**Compact air cylinder, 12 mm bore, 30 mm stroke**

**Who needs it**
- The buyer builds assembly fixtures for a large electronics manufacturer. They push, clamp, stop and eject small parts.
- The manufacturer reopens prices every year, so the buyer wants a stable part that gets cheaper to make.

**What it must do**
- Double acting. Stroke 30 mm, +1.0/0; it may run long, never short.
- Theoretical force at 5 bar: 57 N out, 42 N in.
- 50 to 500 mm/s. It stops 0.34 kg from full speed at both ends, with no outside damper.
- Carries 3.4 N sideways at the end of the extended rod. Heavier loads get their own guide.
- The rod may turn freely, but must be held while a tool is screwed on.

**Supply and surroundings**
- Filtered air without oil, 0.7 to 10 bar; proof pressure 15 bar.
- Indoors, some dust, -10 to 60 °C.

**What it must fit**
- Two M3 screws (ISO 4762), 22 mm apart across the cylinder's axis, fitted from either end with heads below the surface.
- M5 x 0.8 air fittings, 10 mm across flats.
- M3 screw into the rod end; 5 mm spanner.
- The buyer's magnetic-field switches, each clamped by an M3 square nut (DIN 562, 5.5 mm across) and adjustable along the cylinder.

**Limits**
- Section within 28 x 28 mm; length within 70 mm, rod in.
- Mass at most 100 g.

**Volume and cost**
- 20,000 a year.
- Factory cost at most EUR 7, then 3% less each year for three years.

**Our means**
- We are a mid-sized pneumatics maker with presses, moulding machines, CNC lathes, machining centres, honing and an assembly hall.
- Outside suppliers cover casting, plating, anodising, extrusion, rubber, springs, magnets, sintered parts, printing and standard hardware.

# The design

**1. What the numbers ask**

A 12 mm piston has 113 mm², so it pushes 57 N at 5 bar and 113 N at 10 bar. The pull fixes the rod. A 6 mm rod leaves 85 mm², or 42 N at 5 bar; an 8 mm rod would leave only 31 N. A 4 mm rod would leave 0.5 mm of wall round the M3 thread. The rod is 6 mm.

The moving load brings ½ × 0.34 × 0.5² = 0.043 J to each stop. I estimate the peak blow at 450 N, still to be measured. At proof pressure the front cover is pushed out with 1.5 × π/4 × (13² − 6²) = 157 N, or by the piston, with the rod out, with 1.5 × 113 = 170 N.

**2. One blind body, one cover**

A through bore is easier to hone, but needs a second cover, gasket and fastening. That is three more pieces and another leak path, against the cost aim. I bore the body blind and leave a 3 mm rear wall. Reamer and hone get a 13 mm run-out at the bottom.

The cover could screw in. An M15 thread would come within 0.25 mm of the front screw counterbores. A DIN 472 14 x 1 retaining ring needs a 14.6 mm groove, which leaves 0.45 mm, and goes in with pliers. The ring wins.

Lengthwise, rod in: rear wall 3, bumper 1, piston and keeper 11.1, free travel 30.4, bumper 1, cover 9.5, ring groove and lip 2, rod end 3.5. The total is 61.5 mm.

**3. Screws on one diagonal, air and switches on the other**

A 28 mm square would give room everywhere, but adds (784 − 625) mm² × 58 mm of aluminium. That is 25 g, and takes the estimated 83 g past the 100 g limit. I use 25 x 25 mm with the corners cut to a 32 mm circle.

- **Screws.** The two 3.5 mm holes take one diagonal. Counterbores 3.5 mm deep at both ends sink the 3 mm heads.
- **Ports.** In a flat side, the 6.2 mm port drilling would end 6.3 mm from the axis and break into the 13 mm parts of the bore. On a corner, from a spot face 13.5 mm out, it ends at 7.3 mm and leaves 0.8 mm. The 12.4 mm spot face clears the corners of a 10 mm hexagon.
- **Switches.** A T-slot flush in a side would fit, but its floor would lie 1.2 mm from the ring groove, and the switch's whole height would stand outside the square. A rail on the fourth corner leaves 2.7 mm there and keeps its top inside the square. The slot is 5.7 mm wide for the nut, with a 3.5 mm mouth.

The section also has a shallow vee at the port corner and a small relief at the rail's foot.

**4. Body from an extrusion**

Milling a rail and T-slot into each of 20,000 bars would cost too much; a casting risks pores in the bore. An extrusion in 6063-T6 brings rail and slot for nothing, and about 1.7 t a year justifies the die. Lathe and mill do the rest. The bore is honed and hard anodised, because the seal runs on it without oil in the air. Aluminium also lets the magnet's field through to the switch.

**5. Getting air past the piston**

Each port feeds the bore through a 1.5 mm hole set 1.2 mm behind the port's centre. At the rear this keeps the hole 0.95 mm clear of the retracted piston's seal groove. Air flows round the piston in the run-out. At the front it enters between cover and keeper. At 500 mm/s the air in the hole moves at 0.5 × 113 / 1.77 = 32 m/s, so the outside throttles set the speed.

**6. Stopping without dampers**

Air cushions need sleeves, seals and needle screws at both ends. For 0.043 J I choose a moulded TPU ring at each end. Both are the same piece, snapped into an undercut recess and standing 1 mm proud. Four notches let air across, so the cylinder restarts with its whole piston area. Free travel is 30.4 mm, plus up to 0.1 mm of play at the retaining ring and the bumpers' give. The play leaves 0.5 mm of the +1.0 mm for the give and for scatter between pieces, which must be measured at 10 bar.

**7. Carrying the side load on a short bearing**

The cover is a turned 6061-T6 collar, and the rod slides directly in it. A bush would be another piece and another fit. The bearing is 4.55 mm long between its broken edges. With the rod out, its end is 41.8 mm ahead of the bearing's middle, and the piston's rear land is 13.8 mm behind it.

- Rear land: 3.4 × 41.8 / 13.8 = 10 N, or 0.3 MPa.
- Collar: 14 N, or 14 / (6 × 4.55) = 0.5 MPa.

These pressures are low. Reamed 6.05 mm and anodised, the hole leaves an f8 rod 0.035 to 0.053 mm of play.

**8. Joining rod, magnet and piston**

An M4 nut is 7 mm across flats, too wide for the bumper's 6.5 mm bore, and could shake loose. Instead, a 3.97 mm spigot slides through keeper and piston, and its hollow end is flared to 5 mm into a countersink. The head stands 0.3 mm high inside the bumper recess. Retaining compound fills the 0.03 mm of play and seals one chamber from the other.

The pull passes through a rim of 5.3 mm²: 85 / 5.3 = 16 MPa, and 85 MPa in the estimated blow. Ground 304 bar with 400 MPa yield carries this, takes flaring and doesn't rust; how many blows the flare lasts is to be tested. The push passes through the rod's 14 mm² shoulder at 8 MPa.

The bonded magnet is brittle. It sits on a 3.15 mm nose and is itself 3 mm long, so the 1 mm aluminium keeper bears on the nose.

**Made to our drawings, with extrusion, coatings and printing from suppliers**
- Body: extruded, sawn, turned, drilled, tapped, honed, hard anodised.
- Collar: turned, with bearing and seat cut in one chucking so that they share an axis; anodised.
- Piston: turned in two chuckings, chromated.
- Rod: sawn from ground bar, turned, tapped, flats milled, polished.
- Keeper: stamped from 5052-H32 strip. Bumpers: injection moulded. Label: die cut polyester.

**Bought**
- Ring magnet 11.5 x 7.5 x 3.
- Nitrile piston seal, rod seal with a wiper lip against dust, and 11 x 1 O-ring.
- Retaining ring. Its lugs leave 14 − 2 × 3.7 = 6.6 mm as it passes the mouth, so it clears the rod.

There is no cable or hose inside; fittings and switches are the buyer's.

**Assembly and service**
1. Put magnet and keeper on the piston. Wet the spigot, slide it home and flare it.
2. Snap in the rear bumper; fit the piston seal.
3. Fit rod seal, front bumper and O-ring to the collar.
4. Grease the bore and slide the piston in. The bore's 30° step leads its seal in.
5. Pass the collar over the rod's ramps, then fit the ring.
6. Test stroke, leakage and switching; stick the label on.

Removing the ring gives access to every seal. The piston joint is permanent.

**Check against the brief**
- Bore and theoretical forces: met.
- Stroke 30 mm, +1.0/0: 30.4 mm between the bumpers; the pieces' tolerances must together take less than 0.4 mm off it, and the upper limit at 10 bar is to be tested.
- 0.34 kg at 500 mm/s: speed under load and bumper life to be tested.
- Smooth running at 50 mm/s, and starting at 0.7 bar, where the pull is only 6 N: to be tested.
- Side load 3.4 N: met for strength, with 10 × 9.2 / 6.1 = 15 MPa of bending in the spigot against 400 MPa; wear to be tested.
- Proof 15 bar: the rear wall sees about 5 MPa, and the ring groove 170 N / 12 mm² = 14 MPa; both are met, as 6063-T6 yields at 160 MPa or more. The thin wall beside the groove is still to be worked out, and leakage to be tested.
- Oil-free air, dust and -10 to 60 °C: greased seals and bumpers to be tested.
- Screws, ports, rod thread and switch nut: met. Spanner: open, as the flats are 3 mm long; the buyer must tell us how thick his is, and a thicker one needs longer flats, and above 3.5 mm also a longer rod end if it must fit with the rod in. Switching through the wall: to be tested.
- Size: met, 25.1 x 25 x 61.5 mm with the label.
- Mass: met, 83 g estimated.
- Cost: not costed, so neither EUR 7 nor the later 7 × 0.97³ = EUR 6.39 is shown; suppliers' quotes and our machining times must settle both. The extrusion, single cover, bushless bearing, shared bumper and standard seals serve it.

**Weak spots**
- The bearing is short. Play lets the extended rod's end wander roughly 0.2 mm each way.
- Only 0.45 mm separates ring groove and front counterbores; it lies outside the gasket, so it holds no pressure, but it helps to carry the ring's thrust, 450 N in the estimated blow. Its stress must be worked out before release; 6 mm counterbores would add 0.25 mm.
- The piston seal crosses the front feed hole at assembly and at each service, so that edge must be free of burrs.
- With the air off, only seal friction holds the rod, and an upright load can sink. We must ask the buyer whether any fixture needs a lock or check valve.

design.py (build123d, millimetres) builds the pieces and their assembly, and ends with product, the parts list, where each made piece names the folder of its shop programs. Its other words: bodies: what moves as one, the first standing still; joins: how the copies of a body hold; joints: a tree, each at 0 in the pose drawn; flexible: thin and springy; stops: copies that meet at the end of a range; order: each copy with the way it comes from, and how far; show: about six seconds of the product at work; stands: false if it is held, hung or bolted down; mounted: what a wall, door or bench holds; set: formed after fitting; yearly: how many are made in a year; spec: the ratings, loads, sizes and flows of such a product; drives: what moves each axis; tools: tool points with their payload.

FILE: design.py
"""Compact air cylinder, 12 bore x 30 stroke: double acting, with piston magnet, bumpers and a switch rail.

Each piece but the bumpers and the label lies along its own z, which points to the rod end. In the body the rail stands on +y and the ports open to -y.
"""

from math import cos, radians, sin, tan

from build123d import *


BORE_D = 12
STROKE = 30  # +1.0/0
LEAD_IN = 0.3
EDGE_BREAK = 0.15
RAMP_ANGLE = 30  # where the rod seal or the piston seal passes
RAMP = 1 / tan(radians(RAMP_ANGLE))
DRILL_POINT = 140
ANODISE_UM = 25  # on body and collar; it closes a hole by its own thickness

# Body: the extruded section
BODY_W = 25
BODY_L = 58
CORNER_D = 32
CORNER_R = 0.5
RAIL_ANGLE = 45
SHOULDER_Y = 7.8
RAIL_W = 7.8
RAIL_TOP = 14
RAIL_R = 0.4
SLOT_W = 5.7  # takes a switch's M3 square nut, DIN 562
SLOT_FLOOR = 10
SLOT_MOUTH = 3.5
SLOT_LIP = 0.9
SLOT_R = 0.25
VEE_W = 1.4
VEE_DEPTH = 0.3
RELIEF_W = 0.8
RELIEF_DEPTH = 0.2
END_BREAK = 0.1

# Body: mounting holes for ISO 4762 M3 screws
MOUNT_PITCH = 22
MOUNT_D = 3.5
COUNTERBORE_D = 6.5
COUNTERBORE_DEPTH = 3.5
MOUNT_HOLES = [(-MOUNT_PITCH / 2, 0), (MOUNT_PITCH / 2, 0)]

# Body: blind bore, collar seat and ring groove
REAR_WALL = 3
BORE_END_D = 13  # run-out for reamer and hone, and the rear port's way round the piston
BORE_END_L = 3
BORE_END_R = 0.4
SEAT_D = 13
SEAT_DEPTH = 9.2
MOUTH_D = 14  # the gasket passes lip and ring groove without touching
MOUTH_DEPTH = 3.5
SEAT_RAMP_ANGLE = 20  # squeezes the gasket from the mouth into the seat
RING_GROOVE_D = 14.6  # DIN 472 groove for a 14 bore
RING_GROOVE_W = 1.1
ENTRY_LIP = 0.9
STEP_L = (SEAT_D - BORE_D) / 2 * RAMP
BORE_END_RAMP_L = (BORE_END_D - BORE_D) / 2 * RAMP
SEAT_RAMP_L = (MOUTH_D - SEAT_D) / 2 / tan(radians(SEAT_RAMP_ANGLE))

# Body: M5 x 0.8 ports, on the corner opposite the rail
PORT_D = 5
PORT_PITCH = 0.8
PORT_THREAD_L = 5
PORT_DRILL_L = 6.2
PORT_FACE_Y = 13.5  # leaves a sealing face of 8
PORT_SPOT_D = 12.4  # clears the corners of a fitting 10 across flats
REAR_PORT = 7  # its spot face leaves the rear face whole
FRONT_PORT = 11
FEED_D = 1.5
FEED_OFFSET = 1.2  # each feed hole lies behind its port's centre, clear of piston seal and collar
PORTS_Z = [REAR_PORT, BODY_L - FRONT_PORT]

# Piston rod, with an M3 x 0.5 female thread
ROD_D = 6  # ground bar, f8 as the rod seal asks
ROD_OUT = 3.5
ROD_TIP_D = 4.8
ROD_THREAD_D = 3
ROD_PITCH = 0.5
ROD_THREAD_L = 6
ROD_DRILL_L = 7.5
FLATS_AF = 5
FLATS_L = 3
SPIGOT_SIZE = 4
SPIGOT_PLAY = 0.03  # filled with anaerobic retaining compound, which keeps the two chambers apart
SPIGOT_D = SPIGOT_SIZE - SPIGOT_PLAY
HOLLOW_D = 3  # leaves a thin rim on the spigot's end, which is flared into the piston
HOLLOW_L = 1.5
STAKE_D = 5
STAKE_H = 0.3

# Collar
COLLAR_PLAY = 0.08  # leaves room for the anodising on both
COLLAR_D = SEAT_D - COLLAR_PLAY
COLLAR_L = 9.5
COLLAR_NOSE_D = 11.4
FLANGE_PLAY = 0.15
FLANGE_D = MOUTH_D - FLANGE_PLAY
FLANGE_L = 1.2
BEARING_D = 6.05  # as reamed; anodised, it leaves the f8 rod about 0.05 of play
WIPER_BORE_D = 7.5
WIPER_BORE_L = 0.8
ROD_GROOVE_D = 9
ROD_GROOVE_W = 2.7
GASKET_GROOVE_D = 11.4
GASKET_GROOVE_W = 1.4
GASKET_AT = 3.8  # from the inner face
ROD_GROOVE_TOP = COLLAR_L - WIPER_BORE_L

# Piston, magnet and keeper
PISTON_PLAY = 0.1
PISTON_D = BORE_D - PISTON_PLAY
PISTON_L = 10.1  # puts the free travel in the middle of the stroke's tolerance
PISTON_GROOVE_D = 7.5
PISTON_GROOVE_W = 2.5
PISTON_GROOVE_AT = 3.5  # from the rear face; the land behind it guides the piston
MAGNET_D = 11.5
MAGNET_BORE = 7.5
MAGNET_L = 3
MAGNET_PLAY = 0.15  # the keeper bears on the nose and spares the magnet
NOSE_D = MAGNET_BORE - MAGNET_PLAY
NOSE_L = MAGNET_L + MAGNET_PLAY
KEEPER_D = 11.2
KEEPER_BORE = 4.2  # clears the radius at the spigot's root
KEEPER_T = 1

# Bumper, and its recess in collar and piston
BUMPER_D = 9
BUMPER_BORE = 6.5
BUMPER_H = 2
BUMPER_FOOT_D = 9.6
BUMPER_FOOT_H = 0.5
BUMPER_DRAFT = 2
NOTCHES = 4
NOTCH_W = 1.2
NOTCH_DEPTH = 0.5
RECESS_DEPTH = 1

# Seals: sold by the sizes of their grooves, and drawn into what they press on
GASKET_BORE = 11
GASKET_CORD = 1
SEAL_SQUEEZE = 0.15  # on each sealing face
PISTON_SEAL_W = 2
PISTON_SEAL_HEEL_D = 10.4
PISTON_SEAL_BEAD = 1.2
ROD_SEAL_W = 2.5
ROD_SEAL_HEEL = 1.2
ROD_SEAL_LIP = 0.5
WIPER_H = 0.5

# Retaining ring, DIN 472 14 x 1
RING_T = 1
RING_BACK_W = 1.9  # the standard's b
RING_OFFSET = 0.4
RING_LUG_H = 3.7  # the standard's greatest a
RING_LUG_W = 3
RING_LUG_ANGLE = 32
RING_EYE_D = 1.7

LABEL_L = 30
LABEL_W = 12
LABEL_T = 0.1
LABEL_R = 1

# Places along the bore from the rear face, rod retracted
RING_Z = BODY_L - ENTRY_LIP - RING_GROOVE_W
STEP_Z = BODY_L - SEAT_DEPTH
COLLAR_Z = RING_Z - COLLAR_L
PISTON_Z = REAR_WALL + BUMPER_H - RECESS_DEPTH
KEEPER_Z = PISTON_Z + PISTON_L
ROD_Z = KEEPER_Z + KEEPER_T
ROD_L = BODY_L + ROD_OUT - ROD_Z
SPIGOT_L = KEEPER_T + PISTON_L - RECESS_DEPTH
TRAVEL = round(COLLAR_Z + RECESS_DEPTH - BUMPER_H - ROD_Z, 1)  # from bumper to bumper

AXIS_H = BODY_W / 2
LYING = Pos(0, 0, AXIS_H) * Rot(0, RAIL_ANGLE, 0) * Rot(-90, 0, 180)

ON_BASE = (Align.CENTER, Align.MIN)
STANDING = (Align.CENTER, Align.CENTER, Align.MIN)
HANGING = (Align.CENTER, Align.CENTER, Align.MAX)


def point_length(d):
    """Height of a drill's point."""
    return d / 2 / tan(radians(DRILL_POINT / 2))


def rims(part, d, *heights):
    """The circular edges of diameter d at these heights."""
    circles = part.edges().filter_by(GeomType.CIRCLE)
    return [e for e in circles if abs(2 * e.radius - d) < 1e-4 and any(abs(e.arc_center.Z - z) < 1e-4 for z in heights)]


def tapped_hole(d, pitch, thread_l, drill_l, flat_floor=False):
    """The room of a blind, countersunk tapped hole that runs down from the origin."""
    r, core = d / 2, (d - pitch) / 2
    point = 0 if flat_floor else point_length(2 * core)
    with BuildPart() as hole:
        with BuildSketch(Plane.XZ):
            Polygon((0, 0), (0, -drill_l - point), (core, -drill_l), (core, -thread_l),
                    (r, -thread_l), (r, -LEAD_IN), (r + LEAD_IN, 0), align=None)
        revolve(axis=Axis.Z)
    return hole.part


def bumper_recess():
    """The room for a bumper, up from the origin, undercut for its foot."""
    lip, foot, lip_h = BUMPER_D / 2, BUMPER_FOOT_D / 2, RECESS_DEPTH - BUMPER_FOOT_H
    with BuildPart() as recess:
        with BuildSketch(Plane.XZ):
            Polygon((0, 0), (lip + LEAD_IN, 0), (lip, LEAD_IN), (lip, lip_h), (foot, lip_h),
                    (foot, RECESS_DEPTH), (0, RECESS_DEPTH), align=None)
        revolve(axis=Axis.Z)
    return recess.part


def body_section():
    """The extrusion: a square with cut corners, one of which carries the switch rail."""
    foot, corner = -RAIL_W / 2, -CORNER_D / 2
    with BuildSketch() as section:
        Rectangle(BODY_W, BODY_W, rotation=RAIL_ANGLE)
        Circle(CORNER_D / 2, mode=Mode.INTERSECT)
        with Locations((0, SHOULDER_Y)):
            Rectangle(CORNER_D, CORNER_D, align=ON_BASE, mode=Mode.SUBTRACT)
        fillet([v for v in section.vertices() if abs(v.Y) > CORNER_R], CORNER_R)
        # Rail and T-slot
        Rectangle(RAIL_W, RAIL_TOP, align=ON_BASE)
        fillet(section.vertices().group_by(Axis.Y)[-1], RAIL_R)
        with Locations((0, SLOT_FLOOR)):
            Rectangle(SLOT_W, RAIL_TOP - SLOT_LIP - SLOT_FLOOR, align=ON_BASE, mode=Mode.SUBTRACT)
            Rectangle(SLOT_MOUTH, RAIL_TOP, align=ON_BASE, mode=Mode.SUBTRACT)
        fillet([v for v in section.vertices() if v.Y > SHOULDER_Y and abs(v.X) < SLOT_W / 2 + SLOT_R], SLOT_R)
        # Relief at the rail's lower foot, and vee along the port corner
        Polygon((foot, SHOULDER_Y), (foot - RELIEF_W, SHOULDER_Y), (foot, SHOULDER_Y - RELIEF_DEPTH), align=None, mode=Mode.SUBTRACT)
        fillet([v for v in section.vertices() if 0 < v.Y < SHOULDER_Y + SLOT_R and abs(v.X) < RAIL_W / 2 + SLOT_R], SLOT_R)
        Polygon((0, corner + VEE_DEPTH), (-VEE_W / 2, corner), (VEE_W / 2, corner), align=None, mode=Mode.SUBTRACT)
    return section.sketch


def make_body():
    section = body_section()
    port = tapped_hole(PORT_D, PORT_PITCH, PORT_THREAD_L, PORT_DRILL_L, flat_floor=True)
    end_z, mouth_z = REAR_WALL + BORE_END_L, BODY_L - MOUTH_DEPTH
    with BuildPart() as body:
        extrude(section, amount=BODY_L, dir=(0, 0, 1))
        chamfer(body.edges().filter_by(Plane.XY), END_BREAK)
        # Blind bore; its step seats the collar and leads the piston seal in
        with BuildSketch(Plane.XZ):
            Polygon((0, REAR_WALL), (BORE_END_D / 2, REAR_WALL), (BORE_END_D / 2, end_z),
                    (BORE_D / 2, end_z + BORE_END_RAMP_L), (BORE_D / 2, STEP_Z - STEP_L), (SEAT_D / 2, STEP_Z),
                    (SEAT_D / 2, mouth_z - SEAT_RAMP_L), (MOUTH_D / 2, mouth_z), (MOUTH_D / 2, BODY_L), (0, BODY_L), align=None)
        revolve(axis=Axis.Z, mode=Mode.SUBTRACT)
        fillet(rims(body, BORE_END_D, REAR_WALL), BORE_END_R)
        chamfer(rims(body, MOUTH_D, BODY_L), EDGE_BREAK)
        with Locations((0, 0, RING_Z)):
            Cylinder(RING_GROOVE_D / 2, RING_GROOVE_W, align=STANDING, mode=Mode.SUBTRACT)
        # Mounting holes, counterbored from both ends
        with Locations(Plane.XY.offset(BODY_L), Plane.XY.rotated((180, 0, 0))):
            with Locations(*MOUNT_HOLES):
                CounterBoreHole(MOUNT_D / 2, COUNTERBORE_D / 2, COUNTERBORE_DEPTH)
        chamfer(rims(body, COUNTERBORE_D, 0, BODY_L), EDGE_BREAK)
        chamfer(rims(body, MOUNT_D, COUNTERBORE_DEPTH, BODY_L - COUNTERBORE_DEPTH), LEAD_IN)
        # Ports: spot face, thread and feed hole
        with Locations(*[Plane((0, -PORT_FACE_Y, z), x_dir=(1, 0, 0), z_dir=(0, -1, 0)) for z in PORTS_Z]):
            Cylinder(PORT_SPOT_D / 2, CORNER_D / 2 - PORT_FACE_Y, align=STANDING, mode=Mode.SUBTRACT)
            add(port, mode=Mode.SUBTRACT)
            with Locations((0, -FEED_OFFSET)):
                Cylinder(FEED_D / 2, PORT_FACE_Y, align=HANGING, mode=Mode.SUBTRACT)
    return body.part


def collar_steps():
    """Diameters and heights on the collar's outside: the cone that sits on the bore's step, and the back of the flange."""
    seat_z, flange_z = STEP_Z - COLLAR_Z, COLLAR_L - FLANGE_L
    return [(COLLAR_NOSE_D, seat_z - (COLLAR_D - COLLAR_NOSE_D) / 2 * RAMP), (COLLAR_D, seat_z),
            (COLLAR_D, flange_z - (FLANGE_D - COLLAR_D) / 2), (FLANGE_D, flange_z)]


def make_collar():
    """Rod cover and rod bearing. Origin: its inner face."""
    recess = bumper_recess()
    with BuildPart() as collar:
        with BuildSketch(Plane.XZ):
            Polygon((BEARING_D / 2, 0), (COLLAR_NOSE_D / 2, 0), *[(d / 2, z) for d, z in collar_steps()],
                    (FLANGE_D / 2, COLLAR_L), (BEARING_D / 2, COLLAR_L), align=None)
            with Locations((GASKET_GROOVE_D / 2, GASKET_AT)):
                Rectangle(GASKET_CORD, GASKET_GROOVE_W, align=(Align.MIN, Align.CENTER), mode=Mode.SUBTRACT)
        revolve(axis=Axis.Z)
        with Locations((0, 0, ROD_GROOVE_TOP)):
            Cylinder(ROD_GROOVE_D / 2, ROD_GROOVE_W, align=HANGING, mode=Mode.SUBTRACT)
            Cylinder(WIPER_BORE_D / 2, WIPER_BORE_L, align=STANDING, mode=Mode.SUBTRACT)
        add(recess, mode=Mode.SUBTRACT)
        chamfer(rims(collar, COLLAR_NOSE_D, 0) + rims(collar, WIPER_BORE_D, COLLAR_L) + rims(collar, BEARING_D, RECESS_DEPTH), LEAD_IN)
        chamfer(rims(collar, FLANGE_D, COLLAR_L) + rims(collar, BEARING_D, ROD_GROOVE_TOP - ROD_GROOVE_W), EDGE_BREAK)
    return collar.part


def make_piston():
    """Origin: its rear face."""
    recess = bumper_recess()
    nose_z = PISTON_L - NOSE_L
    with BuildPart() as piston:
        with BuildSketch(Plane.XZ):
            Polygon((SPIGOT_SIZE / 2, 0), (PISTON_D / 2, 0), (PISTON_D / 2, nose_z), (NOSE_D / 2, nose_z), (NOSE_D / 2, PISTON_L),
                    (SPIGOT_SIZE / 2, PISTON_L), align=None)
            with Locations((PISTON_GROOVE_D / 2, PISTON_GROOVE_AT)):
                Rectangle(PISTON_D / 2, PISTON_GROOVE_W, align=Align.MIN, mode=Mode.SUBTRACT)
        revolve(axis=Axis.Z)
        add(recess, mode=Mode.SUBTRACT)
        chamfer(rims(piston, SPIGOT_SIZE, RECESS_DEPTH), (STAKE_D - SPIGOT_SIZE) / 2)
        chamfer(rims(piston, SPIGOT_SIZE, PISTON_L) + rims(piston, NOSE_D, PISTON_L) + rims(piston, PISTON_D, 0), LEAD_IN)
        chamfer(rims(piston, PISTON_D, nose_z), EDGE_BREAK)
    return piston.part


def make_rod():
    """Origin: the shoulder that the keeper bears on. The spigot's hollow end is drawn as staked."""
    thread = tapped_hole(ROD_THREAD_D, ROD_PITCH, ROD_THREAD_L, ROD_DRILL_L)
    sunk, floor_z = (STAKE_D - SPIGOT_D) / 2, HOLLOW_L - SPIGOT_L
    hollow, lip, lip_z = HOLLOW_D / 2, STAKE_D / 2 - STAKE_H, -SPIGOT_L - STAKE_H
    flat, flat_z = FLATS_AF / 2, ROD_L - FLATS_L
    with BuildPart() as rod:
        with BuildSketch(Plane.XZ):
            Polygon((0, floor_z + point_length(HOLLOW_D)), (hollow, floor_z), (hollow, lip_z + lip - hollow), (lip, lip_z),
                    (STAKE_D / 2, -SPIGOT_L), (SPIGOT_D / 2, sunk - SPIGOT_L), (SPIGOT_D / 2, 0), (ROD_D / 2, 0),
                    (ROD_D / 2, ROD_L - (ROD_D - ROD_TIP_D) / 2 * RAMP), (ROD_TIP_D / 2, ROD_L), (0, ROD_L), align=None)
        revolve(axis=Axis.Z)
        # Spanner flats, which run out in ramps for the rod seal
        with BuildSketch(Plane.XZ):
            Polygon((flat, ROD_L), (flat, flat_z), (ROD_D, flat_z - (ROD_D - flat) * RAMP), (ROD_D, ROD_L), align=None)
            mirror(about=Plane.YZ)
        extrude(amount=ROD_D, both=True, mode=Mode.SUBTRACT)
        with Locations((0, 0, ROD_L)):
            add(thread, mode=Mode.SUBTRACT)
    return rod.part


def make_keeper():
    with BuildPart() as keeper:
        with BuildSketch():
            Circle(KEEPER_D / 2)
            Circle(KEEPER_BORE / 2, mode=Mode.SUBTRACT)
        extrude(amount=KEEPER_T)
    return keeper.part


def make_bumper():
    """Origin: under its foot. Notches in the striking face let the air across."""
    lean = tan(radians(BUMPER_DRAFT))
    with BuildPart() as bumper:
        with BuildSketch(Plane.XZ):
            Polygon((BUMPER_BORE / 2 + BUMPER_H * lean, 0), (BUMPER_FOOT_D / 2 - EDGE_BREAK, 0), (BUMPER_FOOT_D / 2, BUMPER_FOOT_H),
                    (BUMPER_D / 2, BUMPER_FOOT_H), (BUMPER_D / 2 - (BUMPER_H - BUMPER_FOOT_H) * lean, BUMPER_H),
                    (BUMPER_BORE / 2, BUMPER_H), align=None)
        revolve(axis=Axis.Z)
        with BuildSketch(Plane.XY.offset(BUMPER_H)):
            with PolarLocations((BUMPER_D + BUMPER_BORE) / 4, NOTCHES, start_angle=180 / NOTCHES):
                Rectangle(BUMPER_D - BUMPER_BORE, NOTCH_W)
        extrude(amount=-NOTCH_DEPTH, taper=BUMPER_DRAFT, mode=Mode.SUBTRACT)
    return bumper.part


def make_label():
    with BuildPart() as label:
        with BuildSketch():
            RectangleRounded(LABEL_W, LABEL_L, LABEL_R)
        extrude(amount=LABEL_T)
    return label.part


def make_magnet():
    with BuildPart() as magnet:
        with BuildSketch():
            Circle(MAGNET_D / 2)
            Circle(MAGNET_BORE / 2, mode=Mode.SUBTRACT)
        extrude(amount=MAGNET_L)
    return magnet.part


def make_piston_seal():
    """A heel with one round bead that seals both ways. Origin: its middle."""
    root, crest = PISTON_GROOVE_D / 2 - SEAL_SQUEEZE, BORE_D / 2 + SEAL_SQUEEZE
    with BuildPart() as seal:
        with BuildSketch(Plane.XZ):
            with Locations((root, 0)):
                RectangleRounded(PISTON_SEAL_HEEL_D / 2 - root, PISTON_SEAL_W, LEAD_IN, align=(Align.MIN, Align.CENTER))
            with Locations((crest, 0)):
                SlotOverall(PISTON_SEAL_W, PISTON_SEAL_BEAD, align=(Align.MAX, Align.CENTER))
        revolve(axis=Axis.Z)
    return seal.part


def make_rod_seal():
    """A U-cup that opens to the pressure, with a wiper lip on its back. Origin: its back."""
    rod, groove = ROD_D / 2, ROD_GROOVE_D / 2
    inner, outer = rod - SEAL_SQUEEZE, groove + SEAL_SQUEEZE
    with BuildPart() as seal:
        with BuildSketch(Plane.XZ):
            Polygon((inner, -ROD_SEAL_W), (inner + ROD_SEAL_LIP, -ROD_SEAL_W), ((rod + groove) / 2, -ROD_SEAL_HEEL),
                    (outer - ROD_SEAL_LIP, -ROD_SEAL_W), (outer, -ROD_SEAL_W), (groove, -ROD_SEAL_HEEL), (groove, 0),
                    (WIPER_BORE_D / 2 - SEAL_SQUEEZE, 0), (inner + ROD_SEAL_LIP, WIPER_H), (inner, WIPER_H),
                    (rod + SEAL_SQUEEZE, 0), (rod + SEAL_SQUEEZE, -ROD_SEAL_HEEL), align=None)
        revolve(axis=Axis.Z)
    return seal.part


def make_gasket():
    with BuildPart() as gasket:
        Torus((GASKET_BORE + GASKET_CORD) / 2, GASKET_CORD / 2)
    return gasket.part


def make_ring():
    """Internal retaining ring as it sits in its groove; its lugs clear the rod when pliers close it."""
    x, y = sin(radians(RING_LUG_ANGLE)), -cos(radians(RING_LUG_ANGLE))
    rim = RING_GROOVE_D / 2
    eye = rim - RING_LUG_H + RING_LUG_W / 2
    with BuildPart() as ring:
        with BuildSketch():
            Circle(rim)
            with Locations((0, -RING_OFFSET)):
                Circle(rim - RING_BACK_W + RING_OFFSET, mode=Mode.SUBTRACT)
            Polygon((0, 0), (-x * MOUTH_D, y * MOUTH_D), (x * MOUTH_D, y * MOUTH_D), align=None, mode=Mode.SUBTRACT)
            with PolarLocations(eye, 2, start_angle=-90 - RING_LUG_ANGLE, angular_range=2 * RING_LUG_ANGLE, endpoint=True):
                Circle(RING_LUG_W / 2)
                Rectangle(RING_LUG_H, RING_LUG_W, align=(Align.MIN, Align.CENTER))
                Circle(RING_EYE_D / 2, mode=Mode.SUBTRACT)
            Circle(rim, mode=Mode.INTERSECT)
        extrude(amount=RING_T)
    return ring.part


def along(z):
    """The place on the bore's axis, z from the rear face."""
    return LYING * Pos(0, 0, z)


def port_side(r, z):
    """The point r from the axis toward the ports, z from the rear face."""
    return [round(v, 2) for v in (LYING * Pos(0, -r, z)).position]


if __name__ == "__main__":
    bumper = make_bumper()
    assembly = Compound(children=[
        along(0) * make_body(),  # Body-1
        along(COLLAR_Z) * make_collar(),  # Collar-1
        along(COLLAR_Z + ROD_GROOVE_TOP) * make_rod_seal(),  # Rod seal-1
        along(COLLAR_Z + GASKET_AT) * make_gasket(),  # Tube gasket-1
        along(COLLAR_Z + RECESS_DEPTH) * Rot(180, 0, 0) * bumper,  # Bumper-1
        along(RING_Z) * make_ring(),  # Retaining ring-1
        along(ROD_Z) * make_rod(),  # Piston rod-1
        along(KEEPER_Z) * make_keeper(),  # Magnet keeper-1
        along(KEEPER_Z - NOSE_L) * make_magnet(),  # Magnet-1
        along(PISTON_Z) * make_piston(),  # Piston-1
        along(PISTON_Z + PISTON_GROOVE_AT + PISTON_GROOVE_W / 2) * make_piston_seal(),  # Piston seal-1
        along(PISTON_Z + RECESS_DEPTH) * Rot(180, 0, 0) * bumper,  # Bumper-2
        Location((-BODY_W / 2, sum(PORTS_Z) / 2, AXIS_H), (0, -90, 0)) * make_label(),  # Label-1
    ])

FRONT, REAR = [0, 1, 0], [0, -1, 0]
ROD_END = [0, BODY_L + ROD_OUT, AXIS_H]
IN_PORT = PORT_FACE_Y - PORT_THREAD_L + PORT_PITCH
RATED_N = 57  # pushing at 5 bar
PEAK_N = 113  # pushing at 10 bar
PEAK_PULL_N = 85
SIDE_N = 3.4  # the payload's weight on a level rod; more than this needs a guide of the user's
LOAD_RATIO = 0.7  # the share of the force that a slow, guided load may ask
MAX_BAR = 10
PROOF_BAR = 15

product = {
    "name": "Compact pneumatic cylinder, 12 mm bore, 30 mm stroke",
    "yearly": 20000,
    "pieces": {
        "Body": {"folder": "body", "material": "aluminium 6063-T6", "finish": "#c9a982 anodised aluminium"},
        "Collar": {"folder": "collar", "material": "aluminium 6061-T6", "finish": "anodised aluminium"},
        "Piston": {"folder": "piston", "material": "aluminium 6061-T6", "finish": "aluminium"},
        # The rod is made from cold-drawn, ground bar, with a yield strength of 400 MPa or more.
        "Piston rod": {"folder": "rod", "material": "stainless steel 304", "finish": "polished stainless steel", "set": True},
        "Magnet keeper": {"folder": "keeper", "material": "aluminium 5052-H32", "finish": "aluminium"},
        "Bumper": {"folder": "bumper", "material": "TPU", "finish": "#d9c78f plastic"},
        "Label": {"folder": "label", "material": "PET", "finish": "#cfcfcf plastic"},  # self-adhesive; its print is left off
        "Magnet": {"bought": "bonded NdFeB ring magnet 11.5 x 7.5 x 3, axial", "material": "bonded NdFeB", "finish": "dark grey plastic", "grams": 1.2},
        "Piston seal": {"bought": "two-way pneumatic piston seal 12 x 7.5 x 2, NBR", "material": "rubber NBR", "finish": "black rubber", "grams": 0.15},
        "Rod seal": {"bought": "pneumatic U-cup rod seal with wiper 6 x 9 x 2.5, NBR", "material": "rubber NBR", "finish": "black rubber", "grams": 0.1},
        "Tube gasket": {"bought": "ORING 11x1", "material": "rubber NBR", "finish": "black rubber"},
        "Retaining ring": {"bought": "internal circlip DIN 472 14 x 1, phosphated", "material": "spring steel", "finish": "blackened steel",
                           "grams": 0.4, "flexible": True},  # spring-tempered carbon tool steel
    },
    "bodies": {
        "barrel": ["Body-1", "Collar-1", "Rod seal-1", "Tube gasket-1", "Bumper-1", "Retaining ring-1", "Label-1"],
        "rod": ["Piston rod-1", "Magnet keeper-1", "Magnet-1", "Piston-1", "Piston seal-1", "Bumper-2"],
    },
    "joins": [
        ["Piston rod-1", "Piston-1", "glue"],  # the retaining compound seals; the stake carries the load
        ["Piston rod-1", "Piston-1", "stake"],
        ["Bumper-1", "Collar-1", "snap"],
        ["Bumper-2", "Piston-1", "snap"],
        ["Retaining ring-1", "Body-1", "snap"],
        ["Label-1", "Body-1", "glue"],
    ],
    # Air drives the slide; nothing but the seals keeps the rod from turning.
    "joints": [{"name": "stroke", "type": "turn-slide", "on": "barrel", "moves": "rod", "at": [0, COLLAR_Z, AXIS_H], "axis": FRONT,
                "range": [0, TRAVEL]}],
    "stops": [
        {"joint": "stroke.slide", "at": 0, "between": ["Bumper-2", "Body-1"]},
        {"joint": "stroke.slide", "at": TRAVEL, "between": ["Magnet keeper-1", "Bumper-1"]},
    ],
    # Supply: air at 0.7 to 10 bar from the machine's 5/2 valve. The rear port extends the rod, the front port retracts it.
    # Nothing electric is fitted: the magnet works the user's switches on the rail.
    # The ratings are those of the push; the pull is 42 N at 5 bar and 85 N at 10 bar
    "drives": [{"joint": "stroke.slide", "by": ["Body-1", "Piston-1"], "rated": RATED_N, "peak": PEAK_N, "speed": 500, "brake": False}],
    "tools": [{"on": "Piston rod-1", "at": ROD_END, "payload_kg": 0.34}],  # the bumpers' 0.043 J at full speed; more if slower
    # The spigot is wetted with retaining compound, slid home and flared on an orbital riveter before the rear bumper goes in.
    # Seals, rod and bore are greased; the grease is not drawn
    "order": [
        {"group": "piston", "steps": [
            {"put": ["Piston-1"]},
            {"put": ["Magnet-1"], "from": FRONT, "travel": 10},
            {"put": ["Magnet keeper-1"], "from": FRONT, "travel": 10},
            {"put": ["Piston rod-1"], "from": FRONT, "travel": 20},
            {"put": ["Bumper-2"], "from": REAR, "travel": 10},
            {"put": ["Piston seal-1"], "from": REAR, "travel": 15},
        ]},
        {"group": "collar", "steps": [
            {"put": ["Collar-1"]},
            {"put": ["Rod seal-1"], "from": FRONT, "travel": 10},
            {"put": ["Bumper-1"], "from": REAR, "travel": 10},
            {"put": ["Tube gasket-1"], "from": REAR, "travel": 10},
        ]},
        {"put": ["Body-1"]},
        {"put": ["@piston"], "from": FRONT, "travel": 60},
        {"put": ["@collar"], "from": FRONT, "travel": 20},
        {"put": ["Retaining ring-1"], "from": FRONT, "travel": 10},
        {"put": ["Label-1"], "from": [-1, 0, 0], "travel": 10},
    ],
    "show": [
        {"move": {"stroke.slide": TRAVEL}, "seconds": 1.5},
        {"move": {"stroke.slide": 0}, "seconds": 1.5},
        {"move": {"stroke.slide": TRAVEL}, "seconds": 0.6},
        {"move": {"stroke.slide": TRAVEL}, "seconds": 0.8},
        {"move": {"stroke.slide": 0}, "seconds": 0.6},
        {"move": {"stroke.slide": TRAVEL}, "seconds": 0.5},
        {"move": {"stroke.slide": 0}, "seconds": 0.5},
    ],
    "stands": False,
    "mounted": ["Body-1"],
    "spec": {
        "size": [BODY_W, BODY_L + ROD_OUT, BODY_W],
        "grams": 83,
        "mates": [["Body-1", "M5"], ["Body-1", "holes 22"], ["Piston rod-1", "M3"]],
        "work": [{"drive": "stroke.slide", "by": "fluid", "out": "stroke.slide", "travel": STROKE, "newtons": LOAD_RATIO * RATED_N, "rated": RATED_N}],
        "loads": [
            {"in": "Body-1", "bar": PROOF_BAR},
            {"on": "Piston rod-1", "newtons": PEAK_N, "way": REAR, "at": ROD_END},
            {"on": "Piston rod-1", "newtons": PEAK_PULL_N, "way": FRONT, "at": ROD_END},
            {"on": "Piston rod-1", "newtons": SIDE_N, "way": [0, 0, -1], "at": ROD_END},
        ],
        # Each port feeds a closed chamber. The gap round the retracted piston is narrower than the feed hole, but larger in area.
        "flows": [
            {"of": "air", "bar": MAX_BAR, "in": port_side(IN_PORT, PORTS_Z[0]), "out": port_side(0, REAR_WALL + NOTCH_DEPTH), "bore": FEED_D},
            {"of": "air", "bar": MAX_BAR, "in": port_side(IN_PORT, PORTS_Z[1]), "out": port_side(BUMPER_D / 2, ROD_Z + BUMPER_H), "bore": FEED_D},
        ],
    },
}
